**Kick-off: manual total station**

We build surveying instruments in small series and sell them through dealers. Their customers, small survey firms and site engineers, want a manual total station. It is swung by hand and reads horizontal angle, vertical angle and distance. Plan for 2,000 a year. That volume can't carry high-speed press tooling, and only a few fitters are trained in optical adjustment.

**Use**
- One observer measures every point in both faces, so the telescope turns right over. He must read and key in either face without walking round.
- Angles to 5″ standard deviation (ISO 17123-3), also with the instrument standing 2′ off level.
- At least 25× magnification, an upright image, and sharp focus from 2 m to infinity.
- Distance to a plain wall at 500 m. The beam stays within laser class 3R, 5 mW.
- Fine aiming over at least ±1.5° on each axis. A clamped aim must survive 0.3 N m about either axis, from key presses and light touches.

**Mounting**
- It stands on the usual tripod: a flat head with a central 5/8-11 screw. The head may be 5° off level.
- The instrument lifts off its levelling base without tools and goes back the same way round.

**Carrying and power**
- With every knob and foot run out, it fits a case space of 240 × 220 × 400 mm. It weighs at most 7.5 kg with its battery.
- The supply is 7.2 V, at 3 W while ranging, for 6 hours on one battery. The battery is changed in the field without tools.

**Environment and service**
- IP54, from −20 to +50 °C.
- Dealers must be able to adjust levels, cross hairs and clamps with hand tools.

## Design

**What five seconds means in metal**

One micrometre of eccentricity at a code track of 37 mm radius reads as 0.001 / 37 × 206,265 = 5.6″. No affordable fit holds that, so the layout has to cancel such errors.

The handling loads are small. A 2.5 N press on the outermost key, 57.5 mm from the standing axis, gives about 0.14 N m. The brief's 0.3 N m therefore governs the clamps.

**Two uprights and a short telescope**

The telescope hangs between two uprights, on bearings about 80 mm apart. An error of 0.01 mm between them tilts the axis by 26″, which measuring in two faces cancels. A single upright about 26 mm deep would triple that, so it loses.

A plain objective of 200 mm focal length would sweep more than R 100 when it turns over. I use a 105 mm objective with a negative focusing lens that multiplies its focal length by 1.91, to 201 mm. With a 6.7 mm eyepiece that gives 201 / 6.7 = 30×. The telescope sweeps R 82 with its eyepiece right out, and passes the plate vial by 1.5 mm.

Focusing by the eyepiece would need 201² / (2000 − 201) = 22 mm of travel at 2 m, through a seal. The inner lens needs 12.2 mm to reach 1.5 m. A ring with a thread of 2 mm pitch does it in about six turns.

The distance meter shares the objective. A rangefinder on top, with a lens as large, would put its spot at least 45 mm from the hairs. A small mirror prism behind the lens sends the laser out, and a dichroic plate returns the echo to a fibre.

**A standing axis centred by its own weight**

A hollow 22 mm spindle of case-hardened 16MnCr5 hangs in a sleeve of the same steel. The weight presses 23 balls of 4 mm into a 45° cone, which centres the spindle without play. The journal below is lapped to 0.004 mm of clearance. That is 0.002 mm to each side over 61 mm, or 7″ of lean. Two bought ball bearings in the same length, about 55 mm apart and each running out by 3 µm, could lean by 11″. A two-axis liquid compensator in the alidade measures the lean that remains.

The tilting axis has 18 mm ground trunnions in bronze sleeves. Each bore is relieved below, so the trunnion lies on two lands as in a V.

**Reading the circles**

Each 79 mm glass circle has two opposite read heads, whose mean cancels eccentricity. The circles are bonded to hubs of stainless steel 420, which expands 10.3 ppm/K against 8.5 for glass. Over 40 K the glass sees about 1.8 × 10⁻⁶ × 40 × 72,000 = 5 MPa. Type 303 would give about 25 MPa.

**Clamping, then turning by seconds**

A brass ring on each axis grips a drum through a pad and a cam. About 0.3 N m at the knob gives some 280 N at the pad. With friction of 0.12 on both sides of the drum, the azimuth clamp slips at 2 × 0.12 × 280 N × 20 mm = 1.3 N m, and the tilt clamp, on a 15 mm radius, at 1.0 N m. The cam locks itself: its throw is 0.45 mm, and friction acts on an arm of 0.12 × 6.5 = 0.78 mm.

A screw of 0.5 mm pitch pushes the ring's arm against a spring plunger, so there is no backlash. With ±1.8 mm of travel, arms of 51 and 57.5 mm give ±2.0° and ±1.8°. An 80 mm arm would be finer, but would reach only ±1.3°.

The plunger spring sets the real limit. It has a rate of about 1.08 N/mm and is 7.2 mm compressed at the slack end: 7.8 N × 51 mm = 0.40 N m. A harder push that way moves the aim before the clamp slips.

**Levelling and lifting off**

Three foot screws stand at 59.5 mm radius. The worst direction is along the line between two feet, 103 mm apart. With one 5 mm up and the other 5 mm down, the tilt is atan(10 / 103) = 5.5°. Their balls slide radially in the base plate, because the feet spread as the plate tilts. Slit bronze nuts take up thread play.

Three studs with 90° cones sit in radial vees, and a keyhole ring locks them on half a turn of a knob. Flat pads with clearance holes would leave twist in the horizontal reading. A lug allows only one orientation.

**Panels, battery and leads**

One panel would send the observer round the tripod in the second face, so there are two, leaning 20°. Six NiMH cells hold 7.2 V × 2.5 Ah = 18 Wh, or 6 h at 3 W. The pack snaps into one side cover on two catches.

No lead crosses the standing axis. The telescope turns without end, so a cable loop would wind up. A four-track slip ring feeds it instead, with its lead through a 7 mm trunnion bore. Inside, two 8 mm stepper motors move a grey wedge and a shutter. The laser, compensator, plummet, vials, optics and displays are bought.

**What 2,000 a year pays for**

The frame, tribrach plates, telescope body and dust cover are die-cast in A380. Milled from solid, a frame would start as 130 × 143 × 197 mm, nearly 10 kg of aluminium. Casting asks for 1.5° of draft in the pockets; the walls of the uprights are 4.5 mm. Both bearing seats are then bored in one pass.

Covers, handle, panels and battery case are moulded in PC-ABS. Axes, clamp and tangent knobs and optical cells are turned, flat plates are laser cut, and gaskets are die-cut from foam. None of these needs press tooling.

Covers close on 1 mm foam, squeezed to 0.7 mm by lands round the screws. O-rings seal objective, eyepiece, focus ring and trunnions, and a greased felt ring wipes the neck of the base.

**Order of assembly and service**

The standing axis is built and tested aside, then enters the frame from below on a dowel. The telescope is also built aside. Its lower cover goes on, it is held between the uprights, and trunnions and sleeves follow from outside. The vertical circle, the tilt clamp and the slip ring come next, then the upper telescope cover. The main board's cover closes last of the two sides.

Each clamp fork is set on its sleeve by one screw, so a fitter times the cam after the bush is tight. Hairs, vials and plummet have their own adjusting screws.

**Check against the brief**

- Case space: met, about 200 × 190 × 355 mm with knobs and feet run out.
- Mass: met, 6.5 kg.
- Both faces, one observer: met. The eyepiece's 1.5 mm over the vial is tight, and the moulded covers have little more.
- 5″ angles: to be tested.
- 2′ off level: the compensator's 3′ each way covers it; the accuracy there is to be tested.
- Telescope: met by calculation, 30×, upright, and focused from 1.5 m. Another type of roof prism would shift the focusing lens.
- 500 m to a wall: to be tested; the range is only calculated.
- Laser class: the diode is held at 4 mW, and under 4.8 mW after one fault; to be tested.
- Fine aiming: met, ±1.8° on the worse axis.
- Clamped aim: met by calculation, 0.40 N m at the worst end of travel.
- Tripod thread and 5° of levelling: met, 5/8-11 and 5.5° in the worst direction.
- Lifting off and return: met, as long as the transport screw in the lock knob is backed out; that screw takes a key.
- Supply: 7.2 V met, and 3 W as a mean. Six hours is just reached with full, fresh cells, and is missed in the cold. Before release the pack needs larger NiMH cells, sized by what they still deliver at −20 °C; six AA cells fill the present case, so it and its side cover must grow with them. The model still has the six AA cells, with the present case and side cover.
- Battery change without tools: met. The pack is welded shut, so worn cells mean a new pack.
- IP54: to be tested. The foam under the panels is squeezed least midway between screws.
- −20 to +50 °C: to be tested.
- Dealer adjustment: met for levels, hairs and clamps.
- Few optical fitters: not shown. The laser, fibres and hairs that they must set sit in the telescope, which is built aside; the hours this takes for 2,000 a year have to be worked out.

The studs are made for this base. I promise no interchange with other tribrachs.

design.py (build123d, millimetres) builds the pieces and their assembly, and ends with product, the parts list, where each made piece names the folder of its shop programs. Its other words: bodies: what moves as one, the first standing still; joins: how the copies of a body hold; joints: a tree, each at 0 in the pose drawn; stops: copies that meet at the end of a range; couples: gears, screws, belts and cables; followers: pushed along until they touch; springs: their two ends; cables: drawn only; order: each copy with the way it comes from, and how far; show: about six seconds of the product at work; yearly: how many are made in a year; spec: the ratings, loads, sizes and flows of such a product; drives: what moves each axis; tools: tool points with their payload. Part 1 of 5:

FILE: design.py
"""Manual two-axis total station with two panels, on a three-screw tribrach."""

import functools
import math
from collections import namedtuple

from build123d import *


# ---------------------------------------------------------------- axes and pose
HEIGHT = 350
TILT_Z = 225  # the tilting axis above the underside
DIP = 5.6
TRIBRACH_YAW = 2.5
PLAY = 0.04  # of running fits; it comes off the shaft
LAPPED = 0.004  # of the standing axis, whose spindle and sleeve are ground and then lapped as a pair
PRESS = 0.04  # of press fits
BOND = 0.04  # of glued round seats
GASKET_GAP, GASKET_T = 0.7, 1  # closed-cell foam, squeezed 30 % until the lands round the screws meet
LAND_D, RING_CORD, RING_SEAT = 4.4, 1, (1.3, 0.8)  # the seat of an O-ring, wide and deep, squeezes it 20 %
WASHER_T, WASHER_GAP = 0.5, 0.7  # a DIN 137 washer under an adjusting screw, and the gap in which it presses
DOWEL_PRESS = 0.02  # holes for dowel pins are reamed under size
EDGE_BREAK = 0.3  # of machined edges that a hand meets
SLOT_W = 1.5  # of the slots for a driver, key or coin
PITCH = {1.6: 0.35, 2: 0.4, 2.5: 0.45, 3: 0.5, 4: 0.7, 5: 0.8, 6: 1}  # ISO 261 coarse
CLEAR = {2: 2.4, 2.5: 2.9, 3: 3.4, 4: 4.5, 5: 5.5}  # ISO 273 medium

# ---------------------------------------------------------------- tribrach
FOOT_R, FOOT_ANGLES = 59.5, (90, 210, 330)
FOOT_TRAVEL, FOOT_THREAD, FOOT_PITCH = 5, 8, 1
FOOT_FLOAT, FOOT_SPREAD = 0.5, 0.25  # a ball slides so far each way in its socket, which lies so much further out: at full tilt it goes 0.56 out or 0.14 in
BASE_T, BASE_SIDE_R, BASE_CORNER_R, BASE_CORNER_W = 9.5, 56.5, 70, 21
FOOT_BOSS_TOP, FOOT_BALL_D, FOOT_BALL_Z = 11, 10, 7
FOOT_PLUG_THREAD, FOOT_PLUG_TOP, FOOT_CUP_D = 12, 3.5, 9
CENTRE_PLATE_D, CENTRE_PLATE_T, CENTRE_SCREW_R = 79, 1.5, 16.5
TRIPOD_THREAD, TRIPOD_PITCH = 15.875, 25.4 / 11  # 5/8-11 UNC, the surveyor's tripod screw
TRIPOD_BUSH_D, TRIPOD_FLANGE_D = 22, 26
FOOT_KNOB_D, FOOT_KNOB_Z, FOOT_KNOB_H, FOOT_HUB_D, FOOT_SLEEVE_D = 34.5, 16.5, 10, 13, 17.5
FOOT_PIN_Z = 21.5
FOOT_CAP_D, FOOT_CAP_TOP = 12, 60.5
FOOT_BUSH_D, FOOT_BUSH_SEAT, FOOT_BUSH_TOP, FOOT_GUIDE_TOP = 14, 47, 52.5, 41.5
FOOT_NUT_Z, FOOT_NUT_TOP, FOOT_NUT_D, FOOT_NUT_CONE, FOOT_NUT_SLIT = 34, 44, 11.4, 3, 1
PLATE_Z, PLATE_TOP, PLATE_R, LOBE_R, LOBE_FLARE, PLATE_BLEND = 33, 54, 54, 13, 23.5, 1
DISH_R, DISH_Z, DISH_T = 46.5, 46, 3.7
NOTCH_ANGLE, LUG_W, LUG_T, LUG_R = 12, 12, 6, 51
VIAL_R, VIAL_ANGLE, VIAL_D, VIAL_SEAT, VIAL_UNDER, VIAL_RING_D = 57, 113, 15, 46.5, 44, 11  # circular vial
STUD_R, STUD_D, STUD_NECK_D, STUD_LAND_D, STUD_RAMP = 30, 10, 5.5, 6.6, 30
STUD_CONE_D, VEE_FLOAT, SOLE_Z = 14, 0.4, DISH_Z + 0.3  # three 90 degree cones in radial vees carry the instrument clear of the dish, without play, and hold 5 N m of twist
LOCK_T, LOCK_R, LOCK_SPIGOT_D, LOCK_SPIGOT_Z, LOCK_RING_Z = 3, 38, 36, 38.15, 38.6  # the lock bears studs that stand 0.5 too high or 0.4 too low
WAVE_D, WAVE_BORE, WAVE_T, WAVE_H, WAVE_GAP = 46.6, 39.2, 0.6, 2.2, 2  # 3.9 free: it draws the studs down with 100 N
LOCK_Z, LOCK_SHAFT_D, LOCK_THROW, LOCK_CRANK_D = 33, 10, 2.4, 5
FORK_Y, FORK_PIN_D, FORK_PIN_L, FORK_SPIGOT_D = -26, 8, 17, 6
LOCK_SWING = math.degrees(2 * math.atan(LOCK_THROW / -FORK_Y))
LOCK_KNOB_Y, LOCK_KNOB_W, LOCK_KNOB_H, LOCK_KNOB_T, SECURING_AT = -64, 26, 9.5, 9, (7.5, -0.5)

SOLE_R, SOLE_TOP = 46, 55.5
SLEEVE_Z, SLEEVE_TOP, SLEEVE_D, HUB_SEAT_D, SLEEVE_SCREW_R = 60, 123, 44, 36, 17.5
SPINDLE_D, SPINDLE_BORE, SPINDLE_NUT_THREAD, SPINDLE_Z, JOURNAL_Z = 22, 9, 20, 53.5, (61.5, 76)
SPINDLE_FLANGE_D, SPINDLE_FLANGE_Z, SPINDLE_HUB_D, SPINDLE_PILOT_D, SPINDLE_SCREW_R = 52, 125, 36, 16, 13
BALL_D, BALL_COUNT, BALL_R = 4, 23, 15
PLUMMET_D, PLUMMET_L, PLUMMET_FLANGE_D, PLUMMET_FLANGE_T, PLUMMET_SCREW_R = 8, 30, 18.6, 1.5, 7
HEAD_PLATE_Z, HEAD_PLATE_T = 129.5, 3
DUST_R, DUST_Z, DUST_SCREW_R = 53.5, 57.5, 49.8
DUST_COUNTERBORE = 4.4  # DIN 974-1, for M2
NECK_D, FELT_D, FELT_T, FELT_SQUEEZE = 52, 59, 3, 0.4

# ---------------------------------------------------------------- angle encoders
CIRCLE_D, CIRCLE_BORE, CIRCLE_T, CIRCLE_FLANGE_D = 79, 46, 3, 54
TRACK_R, LAMP_R = 37, 31  # the code track is 3 wide; the lamp shines through the clear glass inside it
CARRIER_H, CIRCLE_DROP, POST_H = 6, 7, 14  # from the seat of a read head: its body, the glass, its board
POST_X, POST_Y, HEAD_BOARD_T, PEG_Y, PEG_D, PEG_L = 10, 41.5, 1.2, 33, 2, 2

# ---------------------------------------------------------------- frame
FRAME_Z, FRAME_TOP, FRAME_X, GAP_X = 80, 276.5, 65, 34
UPRIGHT_SIDE = ((39.6, FRAME_Z), (35, 187), (22, FRAME_TOP))  # half width and height of an upright's curved edge
CHEEK_R, CHEEK_X, CHEEK_BLEND, GAP_DRAFT, GAP_BLEND = 52, 40, 2, 2, 2.5
DECK_Z, DECK_UNDER, DECK_BOSS_Z, DECK_CAP_D, DECK_CAP_Z, DECK_CAP_T = 141, 135.5, 134, 44, 139.6, 1.5
FRAME_WALL, FRAME_DRAFT, POCKET_X, POCKET_Z, POCKET_TOP = 4.5, 1.5, 38.5, 85, 271.2
BAY_X, BAY_ROOM_X, FLOOR_HOLE_R, BAY_BLEND = 64.5, 57, 47.5, 1.3
BAY_RIB_W, BAY_RIB_Z, SIDE_RIB = 10, (92, 126), (53, 119.5, 70, 130)
FLOOR_SLOT = (-10.5, -59, 7.5, -40)  # the arm of the azimuth brake passes it on its way in
STOCK = 0.5  # left on cast faces that are machined
BEARING_X, BEARING_SEAT_D, BEARING_FLANGE_D, BEARING_SCREW_R = 40, 34, 49, 20.5
COVER_SCREWS = [(s * y, z) for y, z in ((18, 269.5), (32.5, 194), (34.5, 89)) for s in (1, -1)]
MAIN_X, MAIN_SCREWS = FRAME_X, [(s * 22, z) for z in (91, 163) for s in (1, -1)]
SHIELD_X, SHIELD_SCREWS = 61, [(s * 44, TILT_Z) for s in (1, -1)]
BRUSH_X, BRUSH_SCREWS = 57.5, [(s * 7, TILT_Z + 31) for s in (1, -1)]
SENSOR_X, SENSOR_SCREWS, SENSOR_DOWELS = 45.5, [(19, 143), (-19, 143), (0, 156)], [(12, 143), (-12, 143)]
PLATE_VIAL_Y, PLATE_VIAL_Z, PLATE_VIAL_SCREW_X = 43, 143, 20
PORT_Y, PORT_Z = 52, 98

# ---------------------------------------------------------------- clamps and tangent screws
AZIMUTH_ARM, AZIMUTH_Z, AZIMUTH_WALL, AZIMUTH_DRUM_D = 51, 96.5, 62.5, 40
TILT_ARM, TILT_ARM_X, TILT_WALL, TILT_DRUM_D = 57.5, 48, 35.5, 30
RING_T, RING_PLATE, PAD_D = 9.4, 10, 5  # the rings are faced on both sides
CAM_D, CAM_LOBE_D, CAM_THROW, CAM_SET, CAM_END = 7, 6, 0.45, 70, 17  # the lobe meets the pad 70 degrees before its crest, with 0.3 of lift left
CLAMP_D, CLAMP_BORE, CLAMP_END, CLAMP_SWING, TANGENT_NUT_D = 12, 9.3, 28.2, 65, 9  # the knob takes up 15 degrees of play, and turns the cam by 50
CLAMP_FORK_D, CLAMP_FORK_Z, CLAMP_FORK_END, CLAMP_FORK_SET = 18, 13.3, 25.8, -7
TANGENT_THREAD, TANGENT_PITCH, TANGENT_TRAVEL = 6, 0.5, 1.8
BUSH_THREAD, BUSH_D, BUSH_L, BUSH_NECK_D, BUSH_END, KEEPER_Z = 16, 18, 22, 16, 34.1, 25.3  # lengths from the wall outward
CLAMP_KNOB_D, CLAMP_KNOB_END, TANGENT_KNOB_D, TANGENT_KNOB_END = 22, 34, 18.5, 50
NUT_START, NUT_END = 13, 35
PLUG_THREAD, PLUG_D, PLUG_H, PLUG_CROWN, PLUNGER_D = 12, 14.5, 3.5, 1, 7
ARM_BACK, ARM_FRONT, PLUNGER_END, SPRING_END = 6, 9, 20, 35  # from the arm's middle

# ---------------------------------------------------------------- side covers, battery, handle
COVER_X, COVER_Z, COVER_WALL, COVER_DRAFT = FRAME_X + GASKET_GAP, 81, 2.2, 1.2
CROWN = ((85.2, COVER_Z), (86, 180), (80.5, FRAME_TOP))  # the outer face, x and z
EAR_R, EAR_X, EAR_BLEND, COVER_SEAT_X, COVER_COUNTERBORE = 51.5, 76, 2, 76, 5.5
WELL_WALL, WELL_PLAY, WELL_BLEND, SHUT_OFF = 1.9, 0.6, 0.5, 5  # the battery's well, and the lean of steel that shuts on steel
BATTERY_Z, BATTERY_TOP, BATTERY_Y, BATTERY_X, BATTERY_SEAM, BATTERY_WALL = 96, 188, 27.7, 67.4, 68.7, 1.6
CATCH_Z, CATCH_R, BUTTON_GROOVES = 172, 10, 6
CATCH_ROOT, CATCH_Y, CATCH_T = 148, 30.6, 2.5  # an arm 25 long and 2.5 thick lets go at about 5 N
BARB, CONTACT_Z = 1.2, 178  # the contacts lie above the barbs, so that their springs press the foot of the battery home
CONTACTS, CONTACT_FOAM_W, CONTACT_FOAM_T, CONTACT_FOAM_X = (-8, CONTACT_Z - 4, 8, CONTACT_Z + 4), 3.5, 2, BATTERY_X - 1.4  # the battery squeezes a foam ring round them by 30 %, with 11 N
HANDLE_Z, HANDLE_WALL, HANDLE_DRAFT = FRAME_TOP, 2.2, 0.6
HANDLE_FOOT, HANDLE_HEAD = (81, 21.7), (70, 10.4)  # half length and half width, below and above
SEAM_TOP, SEAM_X = 342.5, 57
GRIP_Z, GRIP_X, GROOVES, GROOVE_PITCH = 331.5, 47, 11, 7
WINDOW_Z, WINDOW_TOP, WINDOW_W, WINDOW_TOP_W = 289.5, 329, 23, 9.5
HANDLE_SCREW_X = 55
GATE_TAB_L, GATE_TAB_Y, GATE_TAB_T = 10, 5.5, 2.5  # the grip is gated on a tab inside its wall, where the vestige stands free under the shell
HANDLE_SLEEVE_D, HANDLE_SLEEVE_L = 8, WINDOW_Z + 0.2 - HANDLE_Z

# ---------------------------------------------------------------- telescope, about the crossing of the axes; the objective looks along -y
SCOPE_FRONT, SCOPE_REAR, SCOPE_X, SCOPE_END_X, SCOPE_Z = -70, 50, 32, 30, 31.5
HOOD_Z, HOOD_TOP, HOOD_WALL = SCOPE_Z + GASKET_GAP, 62, 2
HOOD_SCREWS = [(s * 24.5, y) for y in (-65, 44) for s in (1, -1)]
SIGHT_Y, SIGHT_L, SIGHT_D, SIGHT_SEAT, SIGHT_Z, SIGHT_SCREWS = -27, 40, 8.5, 61.3, 69, [(-7.5, -20), (7.5, -20)]
BEZEL_D, BEZEL_Y, CELL_D, CELL_END, OBJECTIVE_D, APERTURE = 59, -72.5, 54, -43, 49, 45
OBJECTIVE_Y, FOCAL_Y = (-66.5, -58.5), 40.8  # its edge, and its focus behind the window of the coupling prism
TRUNNION_X, TRUNNION_FLANGE_X, TRUNNION_END = 31, 35.5, 48
TRUNNION_D, TRUNNION_FLANGE_D, TRUNNION_PILOT_D, TRUNNION_BORE, TRUNNION_SCREW_R, HUB_SCREW_R = 18, 32, 10, 7, 12.4, 6
SHIM_T, END_WAVE_D, END_WAVE_BORE, END_WAVE_T, END_WAVE_GAP = 0.5, 25.6, 21.4, 0.3, 2.5  # the wave washer, 3.2 free, presses with 15 N
TUBE_D, TUBE_BORE, TUBE_FRONT, TUBE_SEAT, TUBE_END = 22, 18, -14, 4, 59.5
TUBE_SPIGOT_D, TUBE_COLLAR_D, TUBE_SCREW_Y, TUBE_BOSS_Z, SPLITTER_D, FOCUS_PIN_D = 27, 31.4, -7.5, 19, 24, 2.5
FOCUS_LENS_Y, FOCUS_LENS_D, FOCUS_LENS_T, FOCUS_LENS_SAG = 22, 13, 4, 0.5  # the centre of the lens, where it brings infinity through splitter and roof prism on to the reticle
FOCUS_Y = FOCUS_LENS_Y - 4  # the nut and its pin, ahead of the glass
FOCUS_THREAD, FOCUS_PITCH, FOCUS_BARREL_D = 28, 2, 32
FOCUS_TRAVEL = (-2, 14)  # infinity lies at 0, at 30 x, and 1.5 m from the tilting axis at 12.2; the rest makes up for errors in focal length and seats
FOCUS_WAVE_D, FOCUS_WAVE_BORE, FOCUS_WAVE_T, FOCUS_WAVE_GAP = 27.6, 23, 0.3, 2.3  # 3.4 free: it holds the greased focus ring on the collar of the tube with 22 N
FOCUS_RING_D, FOCUS_RING_END, FOCUS_SEAL_D, EYEPIECE_END = 46, 60, 34, 80
BEAM_Y, OPTICS_Z, OPTICS_T, MIRROR_W = -37, 33, 2, 14
ECHO_Z = FOCAL_Y - TUBE_FRONT - (TUBE_FRONT - BEAM_Y) + 0.6  # the focus of the echo, folded by splitter and mirror; grey wedge and filter add 0.6
FILTER_T = 0.9  # in the nose of the receiver; the end of the fibre lies behind it, in that focus
OPTICS_SCREWS = [(-20, -47), (20, -47), (0, -12.5)]
RANGE_Z, RANGE_SCREWS = 33, [(s * 19, y) for y in (9, 32) for s in (1, -1)]

# ---------------------------------------------------------------- panels; x across, y up the face, z out of it
PANEL_AT, PANEL_LEAN = (0, -81.5, 105), 20
PANEL_X, PANEL_Y, PANEL_SEAM, PANEL_DEPTH, PANEL_WALL = 67.5, 37, 13, 17, 2.2
PANEL_SCREWS = [(sx * 63.5, sy * 33) for sx in (1, -1) for sy in (1, -1)]
SEAT_SCREWS = [*((side * 58, y) for side in (1, -1) for y in (-13, 28.5)), (0, -13), (0, 35.5)]
SEAT_GAP, SEAT_FOAM_T = 1, 1.5  # between panel and frame; midway between the screws the foam is still squeezed by about 0.4
BACK_FIELD, BACK_RISE = (-61, -PANEL_Y, 61, -21), 0.5
FIELD, FIELD_RISE = (-62, -29.5, 11, 30.5), 0.8
SCREEN = (-57, -11.7, 7.5, 25.5)
KEY_D, KEY_PITCH, KEY_X, SOFT_KEY = 7, 12.3, 20.6, (11, 5)
KEYS = [(KEY_X + i * KEY_PITCH, (j - 2) * KEY_PITCH) for j in range(5) for i in range(4)]
SQUARE_KEYS = [KEYS[0], KEYS[3]]
SOFT_KEYS = [(-49 + 16 * i, -24) for i in range(4)]
KEY_RISE, KEY_TRAVEL = 1.2, 0.8
KEY_BOARD_Z, KEY_BOARD_T = -7.7, 1.6  # its front
DISPLAY_T, GLUE_T, CUSHION_T = 4.1, 0.1, 1.5  # a self-adhesive foam frame fills the gap of 1 between display and window, and takes up 0.4 either way
KEY_BOARD_SCREWS = [(x, y) for x in (-57, -9, 39) for y in (-31.5, 31.5)]

# ---------------------------------------------------------------- where the leads plug in, on each board
SOCKET_H, LEAD_D = 4.3, 1.8
MAIN_SOCKETS = {"battery": (20, 101), "port": (20, 112), "rear head": (20, 123), "rear panel": (20, 134), "compensator": (20, 144), "slip ring": (20, 153),
                "front head": (-20, 112), "front panel": (-20, 123), "plummet": (-20, 134), "upper head": (14, 199), "lower head": (-14, 199)}
RANGE_SOCKETS = {"slip ring": (-16.5, -2), "upper motor": (-5.5, -2), "lower motor": (5.5, -2), "laser": (16.5, -2), "fibre": (0, 9)}
HEAD_SOCKET, PANEL_SOCKET = (0, 33.5), (0, 19)


# ================================================================ sketches and features
Via = namedtuple("Via", "x y")  # a point on an arc
# kind: drill, ream, bottom (reamed as deep as it is drilled), tap, or seat for a flat floor; drilled: the depth of a tap's drill over a thin floor
Holes = namedtuple("Holes", "face places d depth kind pitch sink drilled", defaults=("drill", 0, 0, 0))
BOTTOM = (Align.CENTER, Align.CENTER, Align.MIN)
SUBTRACT, INTERSECT = Mode.SUBTRACT, Mode.INTERSECT


def tan(degrees):
    return math.tan(math.radians(degrees))


def polar(r, angle):
    return r * math.cos(math.radians(angle)), r * math.sin(math.radians(angle))


def circle_of(r, count, start=0):
    return [polar(r, start + 360 * k / count) for k in range(count)]


def level(z, way=1):
    """A horizontal plane that looks up, or down (its y is then -y)."""
    return Plane((0, 0, z), (1, 0, 0), (0, 0, way))


def flank(side, x):
    """A plane across the tilting axis that looks outward on that side; its y is the height."""
    return Plane((side * x, 0, 0), (0, side, 0), (side, 0, 0))


def across(y, way=1):
    """A plane across y that looks along +y or -y; its y is the height."""
    return Plane((0, y, 0), (-way, 0, 0), (0, way, 0))


def outline(points, plane=Plane.XY):
    """A face through points: (x, y), (x, y, radius), (x, y, -chamfer), or Via(x, y) on an arc between its neighbours."""
    with BuildSketch(plane) as sketch:
        with BuildLine():
            for before, point, after in zip(points, points[1:] + points[:1], points[2:] + points[:2]):
                if isinstance(point, Via):
                    ThreePointArc(before[:2], tuple(point), after[:2])
                elif not isinstance(before, Via):
                    Line(before[:2], point[:2])
        make_face()
        for x, y, size in (p for p in points if len(p) == 3 and p[2]):
            corner = sketch.vertices().sort_by_distance((x, y, 0))[0]
            fillet(corner, size) if size > 0 else chamfer(corner, -size)
    return sketch.sketch


def symmetric(points):
    """The right half of an outline, followed by its mirror image."""
    return points + [Via(-p.x, p.y) if isinstance(p, Via) else (-p[0], *p[1:]) for p in points[::-1]]


def rectangle(x0, y0, x1, y1, r=0, plane=Plane.XY):
    return outline([(x0, y0, r), (x1, y0, r), (x1, y1, r), (x0, y1, r)], plane)


def grown(box, more):
    x0, y0, x1, y1 = box
    return x0 - more, y0 - more, x1 + more, y1 + more


def turn(points, plane=Plane.XY, mode=Mode.ADD):
    """Revolves a half section (r, z) about the plane's normal."""
    revolve(outline(points, Plane(plane.origin, plane.x_dir, -plane.y_dir)), Axis(plane.origin, plane.z_dir), mode=mode)


def raise_from(plane, sketch, height, taper=0, mode=Mode.ADD):
    """Extrudes a flat sketch along the plane's normal; its walls lean in by the taper."""
    with BuildPart() as prism:
        extrude(sketch, height, dir=(0, 0, 1))
        if taper:
            draft([f for f in prism.faces() if abs(f.normal_at().Z) < 0.5], Plane.XY, taper)
    add(plane.location * prism.part, mode=mode)


def posts(plane, places, d, depth, taper=1.5, mode=Mode.ADD):
    """Round bosses or cores whose tips, d across, lie in the plane, and which widen behind it."""
    with Locations(*(plane.location * Pos(x, y, -depth) for x, y in places)):
        if taper:
            Cone(d / 2 + depth * tan(taper), d / 2, depth, align=BOTTOM, mode=mode)
        else:
            Cylinder(d / 2, depth, align=BOTTOM, mode=mode)


def lands(plane, places, gap=GASKET_GAP):
    """Stops round the screws, which stand out of the plane by the gap of a gasket."""
    posts(plane.offset(gap), places, LAND_D, gap + 0.2, 0)


def pitch_of(holes):
    return holes.pitch or PITCH[holes.d]


def pilot_of(holes):
    """Size and full depth of the drill that goes first."""
    if holes.kind == "tap":
        return round(holes.d - pitch_of(holes), 2), holes.drilled or holes.depth + 2.5 * pitch_of(holes)
    return (round(holes.d - 0.2, 1), holes.depth + 0.7 * (holes.kind == "ream")) if holes.kind in ("ream", "bottom") else (holes.d, holes.depth)


def hole_shape(holes):
    (pilot, deep), r, above = pilot_of(holes), holes.d / 2, 2
    mouth = [(holes.sink / 2, above), (holes.sink / 2, 0), (r, r - holes.sink / 2)] if holes.sink else [(r, above)]
    floor = [(0, -deep)] if holes.kind == "seat" else [(pilot / 2, -holes.depth)] * (pilot < holes.d) + [(pilot / 2, -deep)] * (deep > holes.depth) + [(0, -deep - pilot / 2 * tan(20))]
    with BuildPart() as hole:
        turn([(0, above), *mouth, (r, -holes.depth), *floor])
    return hole.part


def drill(*groups):
    for holes in groups:
        with Locations(*(holes.face.location * Pos(*place) for place in holes.places)):
            add(hole_shape(holes), mode=SUBTRACT)


def washer(d, bore, start, end):
    with BuildPart() as ring:
        turn([(bore / 2, start), (d / 2, start), (d / 2, end), (bore / 2, end)])
    return ring.part


def edges_where(shape, test):
    return [e for e in shape.edges() if all(test(e @ t) for t in (0, 0.3, 0.5, 1))]


def along_arc(points, z):
    """The first coordinate of the arc through three points, at the height z."""
    arc = Edge.make_three_point_arc(*points)
    return arc.arc_center.X + math.sqrt(arc.radius**2 - (z - arc.arc_center.Y) ** 2)


# ================================================================ places
TRIBRACH = Rot(0, 0, TRIBRACH_YAW)
SCOPE = Pos(0, 0, TILT_Z) * Rot(DIP, 0, 0)
PANELS = [Rot(0, 0, a) * Pos(*PANEL_AT) * Rot(90 - PANEL_LEAN, 0, 0) for a in (0, 180)]
SEATS = [Plane(place).offset(-PANEL_DEPTH - SEAT_GAP) for place in PANELS]
TRUNNIONS = {side: Plane((0, 0, TILT_Z), (0, side, 0), (side, 0, 0)) for side in (1, -1)}
AZIMUTH_UNIT = Plane((0, -AZIMUTH_ARM, AZIMUTH_Z), (0, 1, 0), (-1, 0, 0))  # z along the tangent screw, x along the arm
TILT_UNIT = Plane((-TILT_ARM_X, 0, TILT_Z - TILT_ARM), (0, 0, 1), (0, 1, 0))
UNITS = ((AZIMUTH_UNIT, AZIMUTH_WALL), (TILT_UNIT, TILT_WALL))
FEET = [polar(FOOT_R, a) for a in FOOT_ANGLES]
BALL_SEATS = [polar(FOOT_R + FOOT_SPREAD, a) for a in FOOT_ANGLES]
STUDS = [polar(STUD_R, a) for a in FOOT_ANGLES]
HEAD_SCREWS, HEAD_PEGS = ([(sx * POST_X, sy * y) for sy in (1, -1) for sx in (1, -1)] for y in (POST_Y, PEG_Y))
CENTRE = [(0, 0)]


def radial(r, z, angle=0):
    """A plane that looks outward along +y, or so many degrees further round z."""
    return Plane((*polar(r, 90 + angle), z), (*polar(1, angle), 0), (*polar(1, 90 + angle), 0))


def behind(plane, distance):
    """The plane that looks the other way, so far behind this one."""
    return Plane(plane.origin - plane.z_dir * distance, plane.x_dir, -plane.z_dir)


def flipped(places):
    return [(x, -y) for x, y in places]


# ================================================================ tribrach, in its own frame
def base_outline(inset=0):
    points = []
    for angle in FOOT_ANGLES:
        half = math.degrees(math.asin(BASE_CORNER_W / 2 / BASE_CORNER_R))
        r = BASE_CORNER_R - inset
        points += [polar(r, angle - half), Via(*polar(r, angle)), polar(r, angle + half), Via(*polar(BASE_SIDE_R - inset, angle + 60))]
    return outline(points)


CENTRE_SEAT = BASE_T - 0.7
CENTRE_SCREWS = circle_of(CENTRE_SCREW_R, 3, 100)


@functools.cache
def base_plate_casting():
    with BuildPart() as plate:
        raise_from(level(-STOCK), base_outline(), BASE_T + STOCK, 2)
        fillet(plate.faces().sort_by(Axis.Z)[-1].edges(), 1.2)
        posts(level(FOOT_BOSS_TOP), BALL_SEATS, 12.5, 2, 10)
        posts(level(CENTRE_SEAT, -1), CENTRE, CENTRE_PLATE_D + 2.5, 1, 20, SUBTRACT)
        with BuildSketch(mode=Mode.PRIVATE) as pockets:  # under the top, between rim, hub and ribs
            add(base_outline(5.5))
            Circle(CENTRE_SCREW_R + 4.5, mode=SUBTRACT)
            with PolarLocations(35, 3, FOOT_ANGLES[0]):
                Rectangle(70, 5, mode=SUBTRACT)
            with Locations(*BALL_SEATS):
                Circle(11.5, mode=SUBTRACT)
            fillet(pockets.vertices(), 2)
        for face in pockets.faces():
            raise_from(level(-1), face, 5.5, 5, SUBTRACT)
        fillet(edges_where(plate.part, lambda p: abs(p.Z - 4.5) < 0.01), 1)
        turn([(0, -1), (TRIPOD_BUSH_D / 2 - 0.35, -1), (TRIPOD_BUSH_D / 2 - 0.8, BASE_T), (0, BASE_T)], mode=SUBTRACT)
        posts(level(FOOT_BOSS_TOP + 1), BALL_SEATS, 6.6, FOOT_BOSS_TOP + 2, 3, SUBTRACT)
    return plate.part


BASE_HOLES = [
    Holes(level(0, -1), CENTRE, TRIPOD_BUSH_D, 10, "seat", sink=TRIPOD_BUSH_D + 0.8),
    Holes(level(0, -1), flipped(BALL_SEATS), 8.8, 13),
    Holes(level(0, -1), flipped(BALL_SEATS), FOOT_PLUG_THREAD, FOOT_PLUG_TOP + 0.6, "tap", 0.75),
    Holes(level(CENTRE_SEAT), CENTRE_SCREWS, 2, 5.2, "tap"),
]


def make_base_plate():
    r = FOOT_BALL_D / 2 + 0.01
    with BuildPart() as plate:
        add(base_plate_casting())
        split(bisect_by=level(0))
        chamfer(plate.faces().sort_by(Axis.Z)[0].outer_wire().edges(), EDGE_BREAK)
        drill(*BASE_HOLES)
        for foot, angle in zip(BALL_SEATS, FOOT_ANGLES):  # the ball sockets are drawn out along the radius
            (x, z), end = polar(r, 45), FOOT_FLOAT
            turn([(0, -end - r), Via(x, -end - z), (r, -end), (r, end), Via(x, end + z), (0, end + r)], Plane((*foot, FOOT_BALL_Z), (0, 0, -1), (*polar(1, angle), 0)), SUBTRACT)
    return plate.part


TRIPOD_BUSH_Z, TRIPOD_BUSH_TOP = 0.4, CENTRE_SEAT + CENTRE_PLATE_T + 0.7


def make_tripod_bush():
    r, low, top = TRIPOD_BUSH_D / 2 + PRESS / 2, TRIPOD_BUSH_Z, TRIPOD_BUSH_TOP
    with BuildPart() as bush:
        turn([(TRIPOD_THREAD / 2, low), (r, low, -0.5), (r, CENTRE_SEAT), (TRIPOD_FLANGE_D / 2, CENTRE_SEAT), (TRIPOD_FLANGE_D / 2, top, -0.5), (TRIPOD_THREAD / 2, top)])
    return bush.part


CENTRE_PLATE_HOLES = Holes(level(CENTRE_PLATE_T), CENTRE_SCREWS, CLEAR[2], 2, sink=4.48)


def centre_plate_outline():
    with BuildSketch() as plate:
        Circle(CENTRE_PLATE_D / 2)
        Circle(TRIPOD_FLANGE_D / 2 + 0.2, mode=SUBTRACT)
    return plate.sketch


def make_centre_plate():
    with BuildPart() as plate:
        extrude(centre_plate_outline(), CENTRE_PLATE_T)
        drill(CENTRE_PLATE_HOLES)
    return plate.part


FOOT_SCREW_TOP, FOOT_THREAD_Z = FOOT_NUT_TOP + FOOT_TRAVEL, 26.5  # the head of the stop screw meets the nut
FOOT_STOP_HOLE = Holes(level(FOOT_SCREW_TOP), CENTRE, 5, 7.5, "tap")
FOOT_PIN_HOLE = Holes(Plane((12, 0, FOOT_PIN_Z), (0, 1, 0), (1, 0, 0)), CENTRE, 2.5, 24)


def make_foot_screw():
    ball, neck, r = FOOT_BALL_D / 2, 3.5, FOOT_THREAD / 2
    with BuildPart() as screw:
        turn([(0, FOOT_BALL_Z - ball), Via(ball, FOOT_BALL_Z), (neck, FOOT_BALL_Z + math.sqrt(ball**2 - neck**2)),
              (neck, FOOT_KNOB_Z - 1), (r, FOOT_KNOB_Z - 0.5), (r, FOOT_SCREW_TOP, -0.7), (0, FOOT_SCREW_TOP)])
        drill(FOOT_PIN_HOLE, FOOT_STOP_HOLE)
    return screw.part


FOOT_PLUG_HOLES = Holes(level(0.5, -1), [(-3.2, 0), (3.2, 0)], 1.5, FOOT_PLUG_TOP)


def make_foot_plug():  # the ball slides on its flat floor; it is screwed in until the socket has no play, and locked
    r, cup, floor = FOOT_PLUG_THREAD / 2, FOOT_CUP_D / 2, FOOT_BALL_Z - FOOT_BALL_D / 2
    with BuildPart() as plug:
        turn([(0, 0.5), (r, 0.5, -0.4), (r, FOOT_PLUG_TOP, -0.4), (cup, FOOT_PLUG_TOP), (cup, floor), (0, floor)])
        drill(FOOT_PLUG_HOLES)
    return plug.part


def make_foot_sleeve():  # its bore is a close guide on the bush
    top, bore, hub, r = FOOT_KNOB_Z + FOOT_KNOB_H, FOOT_THREAD / 2 + 0.02, FOOT_HUB_D / 2 + PRESS / 2, FOOT_SLEEVE_D / 2
    with BuildPart() as sleeve:
        turn([(bore, FOOT_KNOB_Z, -0.3), (hub, FOOT_KNOB_Z, -0.5), (hub, top), (r + 0.7, top), (r + 0.7, top + 1.5), (r, top + 2.2), (r, FOOT_GUIDE_TOP, -0.3),
              (FOOT_BUSH_D / 2, FOOT_GUIDE_TOP, -0.4), (FOOT_BUSH_D / 2, PLATE_Z - FOOT_TRAVEL), (bore, PLATE_Z - FOOT_TRAVEL)])
        drill(FOOT_PIN_HOLE)
    return sleeve.part


FOOT_KNOB_HOLES = [Holes(level(FOOT_KNOB_Z + FOOT_KNOB_H), CENTRE, FOOT_HUB_D, FOOT_KNOB_H + 1, "ream"), *(Holes(flank(s, 18), [(0, FOOT_PIN_Z)], 2.5, 14) for s in (1, -1))]


@functools.cache
def foot_knob_moulding():
    r, top = FOOT_KNOB_D / 2, FOOT_KNOB_Z + FOOT_KNOB_H
    with BuildPart() as knob:
        turn([(FOOT_HUB_D / 2 - 0.2, FOOT_KNOB_Z), (r, FOOT_KNOB_Z), (r - 0.2, top - 0.8, 0.8), (FOOT_HUB_D / 2 + 3, top), (FOOT_HUB_D / 2 - 0.35, top)])
        turn([(FOOT_HUB_D / 2 + 2.4, FOOT_KNOB_Z - 1), (r - 3, FOOT_KNOB_Z - 1), (r - 3.3, top - 3, 0.8), (FOOT_HUB_D / 2 + 2.7, top - 2.6, 0.8)], mode=SUBTRACT)
        flutes = [polar(r + 0.3, 60 * group + 26 + 11 * k) for group in range(6) for k in (-1, 0, 1)]
        posts(level(FOOT_KNOB_Z - 1, -1), flipped(flutes), 2.2, FOOT_KNOB_H + 2, 1, SUBTRACT)
    return knob.part


def make_foot_knob():
    with BuildPart() as knob:
        add(foot_knob_moulding())
        drill(*FOOT_KNOB_HOLES)
    return knob.part


FOOT_CAP_PITCH, FOOT_CAP_BORE, FOOT_CAP_THREAD_Z = 0.5, 9.8, FOOT_NUT_TOP + 2
FOOT_CAP_HOLE = Holes(radial(FOOT_CAP_D / 2, FOOT_CAP_TOP - 3.5), CENTRE, 2, 1.5)  # for a tommy bar, on the inner side


def foot_cone(z):
    return FOOT_NUT_D / 2 - (FOOT_NUT_TOP - z) * tan(FOOT_NUT_CONE)


def make_foot_bush():
    guide, seat, thread, top = (FOOT_BUSH_D - PLAY) / 2, (FOOT_BUSH_D + PRESS) / 2, FOOT_CAP_D / 2, FOOT_BUSH_TOP
    with BuildPart() as bush:
        turn([(foot_cone(PLATE_Z), PLATE_Z), (guide, PLATE_Z, -0.4), (guide, FOOT_BUSH_SEAT - 0.4), (seat, FOOT_BUSH_SEAT), (seat, top, -0.2), (thread, top),
              (thread, FOOT_CAP_THREAD_Z), (thread - FOOT_CAP_PITCH / 2, FOOT_CAP_THREAD_Z), (thread - FOOT_CAP_PITCH / 2, FOOT_NUT_TOP + 1), (foot_cone(FOOT_NUT_TOP + 0.5), FOOT_NUT_TOP + 0.5)])
    return bush.part


def foot_nut_blank():
    with BuildPart() as nut:
        turn([(FOOT_THREAD / 2, FOOT_NUT_Z), (foot_cone(FOOT_NUT_Z), FOOT_NUT_Z), (FOOT_NUT_D / 2, FOOT_NUT_TOP), (FOOT_THREAD / 2, FOOT_NUT_TOP)])
    return nut.part


def make_foot_nut():
    """The cap pushes the slit nut into the cone of the bush until the screw has no play: a turn closes it by 0.05. The cone holds it with about 0.4 N m."""
    with BuildPart() as nut:
        add(foot_nut_blank())
        raise_from(level(FOOT_NUT_Z), rectangle(-FOOT_NUT_SLIT / 2, 0, FOOT_NUT_SLIT / 2, FOOT_NUT_D), FOOT_NUT_TOP - FOOT_NUT_Z, mode=SUBTRACT)
    return nut.part


def make_foot_cap():
    r, nose, bore, roof = FOOT_CAP_D / 2, FOOT_NUT_D / 2, FOOT_CAP_BORE / 2, FOOT_CAP_TOP - 2
    with BuildPart() as cap:
        turn([(0, roof), (bore, roof), (bore, FOOT_NUT_TOP), (nose - 0.05, FOOT_NUT_TOP), (nose - 0.05, FOOT_CAP_THREAD_Z + 1), (r, FOOT_CAP_THREAD_Z + 1.4), (r, FOOT_CAP_TOP, -0.6), (0, FOOT_CAP_TOP)])
        drill(FOOT_CAP_HOLE)
    return cap.part


VIAL_AT, VIAL_SCREWS = polar(VIAL_R, VIAL_ANGLE), circle_of(3.5, 3, VIAL_ANGLE + 180)
LOCK_PLANE = Plane((0, 0, LOCK_Z), (1, 0, 0), (0, -1, 0))  # z along the lock shaft, outward
LOCK_BOSS, LOCK_GROOVE, DETENT_Y = (40, PLATE_R + 0.5), 44, 50.2  # from the standing axis
LOCK_SCREW_Z, LOCK_SCREW_L, WAVE_SEAT = LOCK_Z - 8.9, 5, LOCK_RING_Z + LOCK_T + WAVE_GAP
WAVE_GROOVE = (WAVE_BORE / 2 - 0.3, WAVE_D / 2 + 0.2)
RETAINER_SCREWS, RETAINER_T = circle_of(15.2, 3, 30), 1


@functools.cache
def plate_outline():
    with BuildSketch() as plan:
        Circle(PLATE_R)
        for angle in FOOT_ANGLES:
            x, y = polar(LOBE_R, 90 - LOBE_FLARE)
            flare = y + (FOOT_R + x - 30) * tan(LOBE_FLARE)
            add(outline([(30, -flare), (FOOT_R + x, -y), Via(FOOT_R + LOBE_R, 0), (FOOT_R + x, y), (30, flare)]).rotate(Axis.Z, angle))
        with Locations(VIAL_AT):
            Circle(VIAL_D / 2 + 2.5)
        fillet([v for v in plan.vertices() if PLATE_R - 0.1 < math.hypot(v.X, v.Y) < PLATE_R + 0.1 and abs(v.Y) > 1], 7)
        fillet(plan.vertices().sort_by_distance((*polar(FOOT_R, VIAL_ANGLE - 10), 0))[0], 2)  # between lobe and vial boss
    return plan.sketch


def lock_core():
    with BuildPart() as core:
        posts(behind(LOCK_PLANE, 1 - LOCK_BOSS[0]), CENTRE, LOCK_SHAFT_D - 2.2, 45, 2.5)
    return core.part


@functools.cache
def upper_plate_casting():
    under = DISH_Z - DISH_T
    with BuildPart() as plate:
        raise_from(level(PLATE_Z), plate_outline(), PLATE_TOP - PLATE_Z, 1.5)
        fillet(plate.faces().sort_by(Axis.Z)[-1].edges(), PLATE_BLEND)
        turn([(0, DISH_Z + STOCK), (DISH_R, DISH_Z + STOCK, 1), (DISH_R + 0.5, PLATE_TOP + 1), (0, PLATE_TOP + 1)], mode=SUBTRACT)
        notch = Plane(origin=(0, 0, PLATE_TOP + 1), x_dir=(*polar(1, NOTCH_ANGLE), 0), z_dir=(0, 0, -1))  # for the lug of the sole
        raise_from(notch, rectangle(40, -10, 70, 10), PLATE_TOP - DISH_Z - 1, 5, SUBTRACT)
        with BuildPart(mode=Mode.PRIVATE) as hollow:
            turn([(PLATE_R - 3.3, PLATE_Z - 1), (PLATE_R - 3.9, under - STOCK, 1.5), (0, under - STOCK), (0, PLATE_Z - 1)])
            posts(level(PLATE_Z - 1, -1), flipped(FEET), 2 * LOBE_R - 2, 12, 3, SUBTRACT)
            posts(level(LOCK_SPIGOT_Z - STOCK, -1), CENTRE, LOCK_SPIGOT_D + 0.8, 5, 5, SUBTRACT)
        add(hollow.part, mode=SUBTRACT)
        boss = symmetric([(7.6, DISH_Z - DISH_T), (7.2, LOCK_Z), Via(5.1, LOCK_Z - 4.9), (1, LOCK_Z - 7)])
        raise_from(across(-LOCK_BOSS[0], -1), outline(boss), PLATE_R - 1 - LOCK_BOSS[0])
        x, y = SECURING_AT  # the securing screw of the knob enters this cheek
        raise_from(across(-PLATE_R + 7, -1), outline([(0, LOCK_Z + 2), (0, LOCK_Z + y - 3), (x + 2.9, LOCK_Z + y - 3, 1.5), (x + 3.2, LOCK_Z + 2)]), 6)
        raise_from(across(-PLATE_R + 7, -1), outline([(0, LOCK_Z + 2), (x + 3.2, LOCK_Z + 2), (x + 3.6, under), (0, under)]), 4.5)
        posts(level(LOCK_SCREW_Z, -1), [(0, LOCK_GROOVE)], 6.5, 4, 5)
        posts(level(PLATE_TOP - 6), [polar(52, a + s * 13.5) for a in FOOT_ANGLES for s in (1, -1) if abs(a + s * 13.5 - VIAL_ANGLE) > 15], 4, 16, 3, SUBTRACT)
        add(lock_core(), mode=SUBTRACT)
        raise_from(level(DISH_Z + 1, -1), rectangle(-4.2, LOCK_BOSS[0] + 2, 4.2, DISH_R - 0.3, 1.5), 7.2, 4, SUBTRACT)
        posts(level(FOOT_BUSH_SEAT - STOCK), FEET, FOOT_SLEEVE_D + 0.8, FOOT_BUSH_SEAT - PLATE_Z + 1, 2.5, SUBTRACT)
        posts(level(PLATE_TOP + 1), FEET, FOOT_CAP_D - 1.8, 10, 3, SUBTRACT)
        posts(level(VIAL_SEAT + STOCK, -1), flipped([VIAL_AT]), VIAL_D - 1.2, 8, 3, SUBTRACT)
        posts(level(VIAL_UNDER), [VIAL_AT, polar(VIAL_R - 5, VIAL_ANGLE)], 11.4, VIAL_UNDER + 1 - PLATE_Z, 3, SUBTRACT)
        posts(level(LOCK_SPIGOT_Z - 1, -1), CENTRE, 24, 10, 3, SUBTRACT)
        posts(level(under - 1, -1), flipped(STUDS), STUD_D - 1.2, 7, 3, SUBTRACT)
    return plate.part


PLATE_HOLES = [
    Holes(level(FOOT_BUSH_SEAT, -1), flipped(FEET), FOOT_SLEEVE_D + 0.6, 0, "seat"),
    Holes(level(FOOT_BUSH_SEAT, -1), flipped(FEET), FOOT_BUSH_D, FOOT_BUSH_TOP - FOOT_BUSH_SEAT, "seat", sink=FOOT_BUSH_D + 0.6),
    Holes(level(PLATE_TOP), FEET, FOOT_CAP_D + 0.2, 2, "seat"),
    Holes(level(DISH_Z), CENTRE, 2 * DISH_R - 1.6, 0, "seat"),
    Holes(level(DISH_Z), STUDS, STUD_D + 0.6, 5.5, "seat"),
    Holes(level(PLATE_TOP), [VIAL_AT], VIAL_D + 0.6, PLATE_TOP - VIAL_SEAT, "seat"),
]
SECURING_HOLE = Holes(LOCK_PLANE.offset(PLATE_R - 1), [SECURING_AT], 2.7, 2)
DETENT_HOLE = Holes(level(PLATE_TOP - 6), [(0, -DETENT_Y)], 4, 12.2, "tap")
PLATE_JIG_HOLES = [
    Holes(LOCK_PLANE.offset(LOCK_BOSS[1]), CENTRE, LOCK_SHAFT_D, 16, "ream"),
    Holes(level(LOCK_SCREW_Z, -1), [(0, LOCK_GROOVE)], 3, 5, "tap"),
    Holes(level(LOCK_SPIGOT_Z, -1), flipped(RETAINER_SCREWS), 2.5, 4, "tap"),
    Holes(level(PLATE_TOP), DETENT_HOLE.places, 4.2, 6), DETENT_HOLE, SECURING_HOLE,
    Holes(level(VIAL_SEAT).shift_origin((*VIAL_AT, VIAL_SEAT)), VIAL_SCREWS, CLEAR[2], 3),
]

def make_upper_plate():
    under = DISH_Z - DISH_T
    with BuildPart() as plate:
        add(upper_plate_casting())
        turn([(0, PLATE_Z), (LOCK_R + 1, PLATE_Z), (LOCK_R + 1, under), (LOCK_SPIGOT_D / 2, under), (LOCK_SPIGOT_D / 2, LOCK_SPIGOT_Z), (0, LOCK_SPIGOT_Z)], mode=SUBTRACT)  # track of the lock ring
        turn([(WAVE_GROOVE[0], under), (WAVE_GROOVE[1], under), (WAVE_GROOVE[1], WAVE_SEAT), (WAVE_GROOVE[0], WAVE_SEAT)], mode=SUBTRACT)
        drill(*PLATE_HOLES, *PLATE_JIG_HOLES)
        with BuildSketch(mode=Mode.PRIVATE) as vee:
            SlotCenterToCenter(2 * VEE_FLOAT, STUD_CONE_D)
        for stud, angle in zip(STUDS, FOOT_ANGLES):
            raise_from(Plane((*stud, DISH_Z), (*polar(1, angle), 0), (0, 0, -1)), vee.sketch, 3, 45, SUBTRACT)
        with Locations(behind(SECURING_HOLE.face, SECURING_HOLE.depth).location * Pos(*flipped([SECURING_AT])[0])):  # the securing screw ends on the 118 degree point of its hole
            Cone(SECURING_HOLE.d / 2, 0, SECURING_HOLE.d / 2 * tan(31), align=BOTTOM, mode=SUBTRACT)
    return plate.part


FORK = [(LOCK_THROW + s * (FORK_PIN_D + LOCK_CRANK_D + 0.5) / 2, FORK_Y) for s in (-1, 1)]
LOCK_RING_HOLES = [Holes(level(LOCK_T), CENTRE, LOCK_SPIGOT_D + 0.1, LOCK_T + 0.5, "seat"), Holes(level(LOCK_T), FORK, FORK_SPIGOT_D, LOCK_T + 0.5, "ream")]


def lock_ring_outline(stock=0):
    """Each keyhole's narrow end takes the neck of a stud."""
    with BuildSketch() as ring:
        Circle(LOCK_R)
        Circle(LOCK_SPIGOT_D / 2 + 0.05 - stock, mode=SUBTRACT)
        for angle in FOOT_ANGLES:
            (x0, y0), (x1, y1) = polar(STUD_R, angle - 1), polar(STUD_R, angle + LOCK_SWING + 1)
            SlotCenterPoint(((x0 + x1) / 2, (y0 + y1) / 2), (x0, y0), STUD_NECK_D + 0.6, mode=SUBTRACT)
            with Locations(polar(STUD_R, angle + LOCK_SWING)):
                Circle(STUD_D / 2 + 0.5, mode=SUBTRACT)
            fillet(ring.vertices().sort_by_distance((*polar(STUD_R, angle + 2), 0))[:2], 1)  # these corners ride up the stud's ramp
    return ring.sketch


def make_lock_ring():
    with BuildPart() as ring:
        extrude(lock_ring_outline(), LOCK_T)
        drill(LOCK_RING_HOLES[1])
    return ring.part


def wave_washer(d, bore, thickness, height):  # three waves, at their working height
    swing = (height - thickness) / 2
    rim = lambda d: Edge.make_spline([(*polar(d / 2, a), swing + swing * math.cos(math.radians(3 * a))) for a in range(0, 360, 10)], periodic=True)
    with BuildPart() as washer:
        extrude(Face.make_surface_from_curves(rim(bore), rim(d)), amount=thickness, dir=(0, 0, 1))
    return washer.part


CIRCULAR_VIAL_Z = VIAL_SEAT + RING_SEAT[1]
CIRCULAR_VIAL_HOLES = Holes(level(CIRCULAR_VIAL_Z, -1), flipped(VIAL_SCREWS), 2, 3.5, "seat")


def make_circular_vial():  # its mount stands on an O-ring, and three screws from below set it true
    with BuildPart() as vial:
        turn([(0, CIRCULAR_VIAL_Z), (VIAL_D / 2, CIRCULAR_VIAL_Z, -0.3), (VIAL_D / 2, CIRCULAR_VIAL_Z + 8, -0.5), (0, CIRCULAR_VIAL_Z + 8)])
        drill(CIRCULAR_VIAL_HOLES)
    return vial.part


def make_fork_pin():  # two of them take the crank of the lock shaft between them
    r, spigot = FORK_PIN_D / 2, (FORK_SPIGOT_D + PRESS) / 2
    with BuildPart() as pin:
        turn([(0, -FORK_PIN_L), (r, -FORK_PIN_L, -0.8), (r, 0), (spigot, 0), (spigot, LOCK_T - 0.05, -0.2), (0, LOCK_T - 0.05)])
    return pin.part


def lock_retainer_outline():
    with BuildSketch() as ring:
        Circle(LOCK_SPIGOT_D / 2 + 2)
        Circle(12, mode=SUBTRACT)
        with Locations(*RETAINER_SCREWS):
            Circle(CLEAR[2.5] / 2, mode=SUBTRACT)
    return ring.sketch


def make_lock_retainer():
    with BuildPart() as ring:
        extrude(lock_retainer_outline(), RETAINER_T)
    return ring.part


LOCK_SHAFT_START, LOCK_CRANK_L = -FORK_Y + 5.5, 9.5
LOCK_SHAFT_HOLE = Holes(radial(6, -LOCK_KNOB_Y - LOCK_KNOB_T / 2 - 1), CENTRE, 2, 12)
LOCK_DETENT_HOLE = Holes(radial(LOCK_SHAFT_D / 2, DETENT_Y), CENTRE, 2, LOCK_SHAFT_D + 1)  # the ball drops into one end when locked, into the other when open
LOCK_FLATS, LOCK_FLAT_W = (135, 225), 3.2  # the screw from below meets the first when open, and the second when locked
LOCK_FLAT = (LOCK_Z - LOCK_SCREW_Z - LOCK_SCREW_L - 1.2) * math.sin(math.radians(45))
SECURING_THREAD = Holes(level(-LOCK_KNOB_Y), [SECURING_AT], 2.5, LOCK_KNOB_T + 1, "tap")


def lock_shaft_blank():
    r, end = (LOCK_SHAFT_D - PLAY) / 2, -LOCK_KNOB_Y - 2.2
    with BuildPart() as shaft:
        turn([(0, LOCK_SHAFT_START - LOCK_CRANK_L), (r, LOCK_SHAFT_START - LOCK_CRANK_L), (r, LOCK_BOSS[1] + 0.5), (2.5, LOCK_BOSS[1] + 0.5), (2.5, end, -0.4), (0, end)])
    return shaft.part


def make_lock_shaft():
    with BuildPart() as shaft:
        add(lock_shaft_blank())
        with BuildSketch(level(LOCK_SHAFT_START)):  # the crank pin stands at its dead centre when locked
            Circle(LOCK_SHAFT_D)
            with Locations((LOCK_THROW, 0)):
                Circle(LOCK_CRANK_D / 2, mode=SUBTRACT)
        extrude(amount=-LOCK_CRANK_L, mode=SUBTRACT)
        for angle in LOCK_FLATS:
            raise_from(level(LOCK_GROOVE - LOCK_FLAT_W / 2), rectangle(LOCK_FLAT, -6, 6, 6).rotate(Axis.Z, angle), LOCK_FLAT_W, mode=SUBTRACT)
        drill(LOCK_SHAFT_HOLE, LOCK_DETENT_HOLE)
    return shaft.part


@functools.cache
def lock_knob_moulding():
    x, y, back = LOCK_KNOB_W / 2, LOCK_KNOB_H / 2, -LOCK_KNOB_Y - LOCK_KNOB_T
    with BuildPart() as knob:
        raise_from(level(back), outline(symmetric([(4, -y - 0.5, 6), (x, -y + 0.5, 1.5), (x, y - 0.5, 1.5), (4, y + 0.5, 6)])), LOCK_KNOB_T, 2)
        fillet(knob.faces().sort_by(Axis.Z)[-1].edges(), 0.8)
        posts(level(-LOCK_KNOB_Y - 2), CENTRE, 5.05, LOCK_KNOB_T, 0, SUBTRACT)
        raise_from(level(back - 1), rectangle(-11.2, -2.6, -4.8, 2.6, 1), LOCK_KNOB_T - 1, 1, SUBTRACT)  # cored from behind
        posts(level(-LOCK_KNOB_Y + 1), [SECURING_AT], 1.7, LOCK_KNOB_T + 2, 0.5, SUBTRACT)
    return knob.part


def make_lock_knob():
    with BuildPart() as knob:
        add(lock_knob_moulding())
        drill(LOCK_SHAFT_HOLE, SECURING_THREAD)
    return knob.part


DETENT_L, DETENT_BALL_D, DETENT_STROKE, DETENT_PRELOAD = 9, 2.5, 0.8, 0.15
DETENT_BALL_Z = LOCK_Z + (LOCK_SHAFT_D - PLAY) / 2 + math.sqrt(DETENT_BALL_D**2 - LOCK_DETENT_HOLE.d**2) / 2
DETENT_Z = DETENT_BALL_Z - DETENT_BALL_D / 2 + DETENT_STROKE - DETENT_PRELOAD


def make_detent():
    r, lip = DETENT_BALL_D / 2, 0.15
    mouth = math.sqrt(r**2 - (r - DETENT_STROKE - lip) ** 2) + 0.02
    with BuildPart() as body:
        turn([(mouth, 0), (DETENT_HOLE.d / 2, 0, -0.32), (DETENT_HOLE.d / 2, -DETENT_L, -0.32), (0, -DETENT_L), (0, -lip - 0.6 * DETENT_L), (r + 0.05, -lip - 0.6 * DETENT_L), (r + 0.05, -lip), (mouth, -lip)])
        raise_from(level(-DETENT_L), rectangle(-4, -0.3, 4, 0.3), 0.7, mode=SUBTRACT)
    return body.part


def make_detent_ball():
    with BuildPart() as ball:
        with Locations((0, 0, DETENT_STROKE - DETENT_BALL_D / 2)):
            Sphere(DETENT_BALL_D / 2)
    return ball.part


# ================================================================ standing axis
SOLE_RECESS, CAP_T = DISH_Z + 2.7, 0.8  # the heads of the centre cap's screws lie flush with the underside
LUG_Z, LUG_SCREW_R, LUG_TURN = SOLE_TOP - LUG_T, 38, Rot(0, 0, NOTCH_ANGLE)
SOLE_HOLES = [
    Holes(level(SOLE_Z, -1), flipped(STUDS), 6, 11.5, "tap"),
    Holes(level(SOLE_RECESS, -1), flipped(circle_of(SLEEVE_SCREW_R, 3, 90)), 7.5, 6.5, "seat"),
    Holes(level(SOLE_RECESS, -1), flipped(circle_of(SLEEVE_SCREW_R, 3, 90)), CLEAR[4], 13),
    Holes(level(SOLE_RECESS, -1), flipped(circle_of(SLEEVE_SCREW_R, 3, 30)), 2, 5, "tap"),
    Holes(level(SOLE_Z, -1), flipped([polar(LUG_SCREW_R, NOTCH_ANGLE)]), CLEAR[3], 4, sink=7.1),
]


def sole_blank():
    neck = NECK_D / 2
    with BuildPart() as sole:
        turn([(13.2, SOLE_RECESS, -0.3), (22.5, SOLE_RECESS), (22.5, SOLE_Z, -0.3), (SOLE_R - 0.6, SOLE_Z, -0.8), (SOLE_R - 0.6, SOLE_TOP, -1), (neck, SOLE_TOP),
              (neck, SLEEVE_Z + 3.5, -0.8), (SLEEVE_D / 2 + 0.02, SLEEVE_Z + 3.5, -0.5), (SLEEVE_D / 2 + 0.02, SLEEVE_Z), (13.2, SLEEVE_Z)])
    return sole.part


def make_sole():  # the fixed base that the tribrach holds
    with BuildPart() as sole:
        add(sole_blank())
        with BuildSketch(Plane(LUG_TURN).offset(LUG_Z)):
            SlotCenterPoint((LUG_R, 0), (LUG_SCREW_R, 0), LUG_W)
        extrude(amount=LUG_T, mode=SUBTRACT)
        drill(*SOLE_HOLES)
    return sole.part


LUG_HOLE = Holes(level(0, -1), [(LUG_SCREW_R, 0)], 3, LUG_T + 1, "tap")


def lug_outline():
    """It enters the notch of the upper plate; set down any other way, the instrument stands on it and can't be locked."""
    r = LUG_W / 2 - 0.1
    return outline([(LUG_SCREW_R, -r), (LUG_R - 0.35, -r, 0.8), Via(LUG_R, 0), (LUG_R - 0.35, r, 0.8), (LUG_SCREW_R, r), Via(LUG_SCREW_R - r, 0)])


def make_lug():
    with BuildPart() as lug:
        extrude(lug_outline(), LUG_T, dir=(0, 0, 1))
        drill(LUG_HOLE)
    return lug.part


STUD_THREAD = (SOLE_Z + 2, SOLE_Z + 8.5)


def make_stud():  # the lock ring climbs the ramp on its head, against the wave washer; ring and crank have MoS2 grease, and lock with 0.3 N m
    r, land, neck, cone, low, (start, end) = STUD_D / 2, STUD_LAND_D / 2, STUD_NECK_D / 2, STUD_CONE_D / 2, LOCK_RING_Z, STUD_THREAD
    with BuildPart() as stud:
        turn([(0, low - 5), (r, low - 5, -1.5), (r, low - (r - land) * tan(STUD_RAMP)), (land, low), (neck, low), (neck, low + LOCK_T + 0.5), (r, low + LOCK_T + 0.5, -0.2),
              (r, DISH_Z - cone + r), (cone, DISH_Z), (cone, SOLE_Z), (2.3, SOLE_Z), (2.3, start), (3, start), (3, end, -0.7), (0, end)])
        raise_from(level(low - 5), rectangle(-6, -SLOT_W / 2, 6, SLOT_W / 2), SLOT_W, mode=SUBTRACT)
    return stud.part


def centre_cap_outline():  # the plummet's beam leaves through its middle
    with BuildSketch() as cap:
        Circle(22.2)
        Circle(4, mode=SUBTRACT)
        with Locations(*circle_of(SLEEVE_SCREW_R, 3, 30)):
            Circle(CLEAR[2] / 2, mode=SUBTRACT)
    return cap.sketch


def make_centre_cap():
    with BuildPart() as cap:
        extrude(centre_cap_outline(), CAP_T)
    return cap.part


# A full ring of balls lies in the 45 degree cone of the sleeve. The weight presses them on the spindle's flange and round its neck, and so centres it without play; the lapped journal holds it upright.
BALL_Z, RACE_R, RACE_INNER_R = SPINDLE_FLANGE_Z - BALL_D / 2, BALL_R + BALL_D / 2 + 0.1, BALL_R - BALL_D / 2
RACE_APEX = BALL_Z - BALL_R - BALL_D / math.sqrt(2)
RING_LOW, RING_HIGH = AZIMUTH_Z - RING_T / 2 - 0.1, AZIMUTH_Z + RING_T / 2 + 0.1
SLEEVE_HOLES = Holes(level(SLEEVE_Z, -1), flipped(circle_of(SLEEVE_SCREW_R, 3, 90)), 4, 8.5, "tap")


def make_axis_sleeve(stock=0):
    bore, seat, drum = SPINDLE_D / 2 - stock, HUB_SEAT_D / 2 + stock, (AZIMUTH_DRUM_D - PLAY) / 2 + stock
    with BuildPart() as sleeve:
        turn([(bore, SLEEVE_Z, -0.5), (SLEEVE_D / 2, SLEEVE_Z, -0.5), (SLEEVE_D / 2, RING_LOW, -0.3), (drum, RING_LOW), (drum, RING_HIGH, -0.5), (seat, RING_HIGH), (seat, SLEEVE_TOP, -0.4),
              (RACE_R - stock, SLEEVE_TOP), (RACE_R - stock, RACE_APEX + RACE_R), (bore, RACE_APEX + bore + stock)])
        drill(SLEEVE_HOLES)
    return sleeve.part


PLATE_SCREWS = [(s * 22, 0) for s in (1, -1)]
PLUMMET_SCREWS, SPINDLE_DOWEL = circle_of(PLUMMET_SCREW_R, 3, 90), [polar(SPINDLE_SCREW_R, 270)]
SPINDLE_HOLES = [Holes(level(DECK_BOSS_Z), circle_of(SPINDLE_SCREW_R, 3, 90), 4, 5.8, "tap", drilled=7), Holes(level(HEAD_PLATE_Z), PLATE_SCREWS, 2.5, 5.5, "tap"),
                 Holes(level(SPINDLE_Z, -1), flipped(PLUMMET_SCREWS), 2, 4.5, "tap"), Holes(level(DECK_BOSS_Z), SPINDLE_DOWEL, 3 - DOWEL_PRESS, 5, "ream")]
LEAD_SLOT, LEAD_SLOT_W = Rot(0, 0, 30) * Pos(0, 0, HEAD_PLATE_Z + HEAD_PLATE_T), 3  # the plummet's lead is laid in it from above
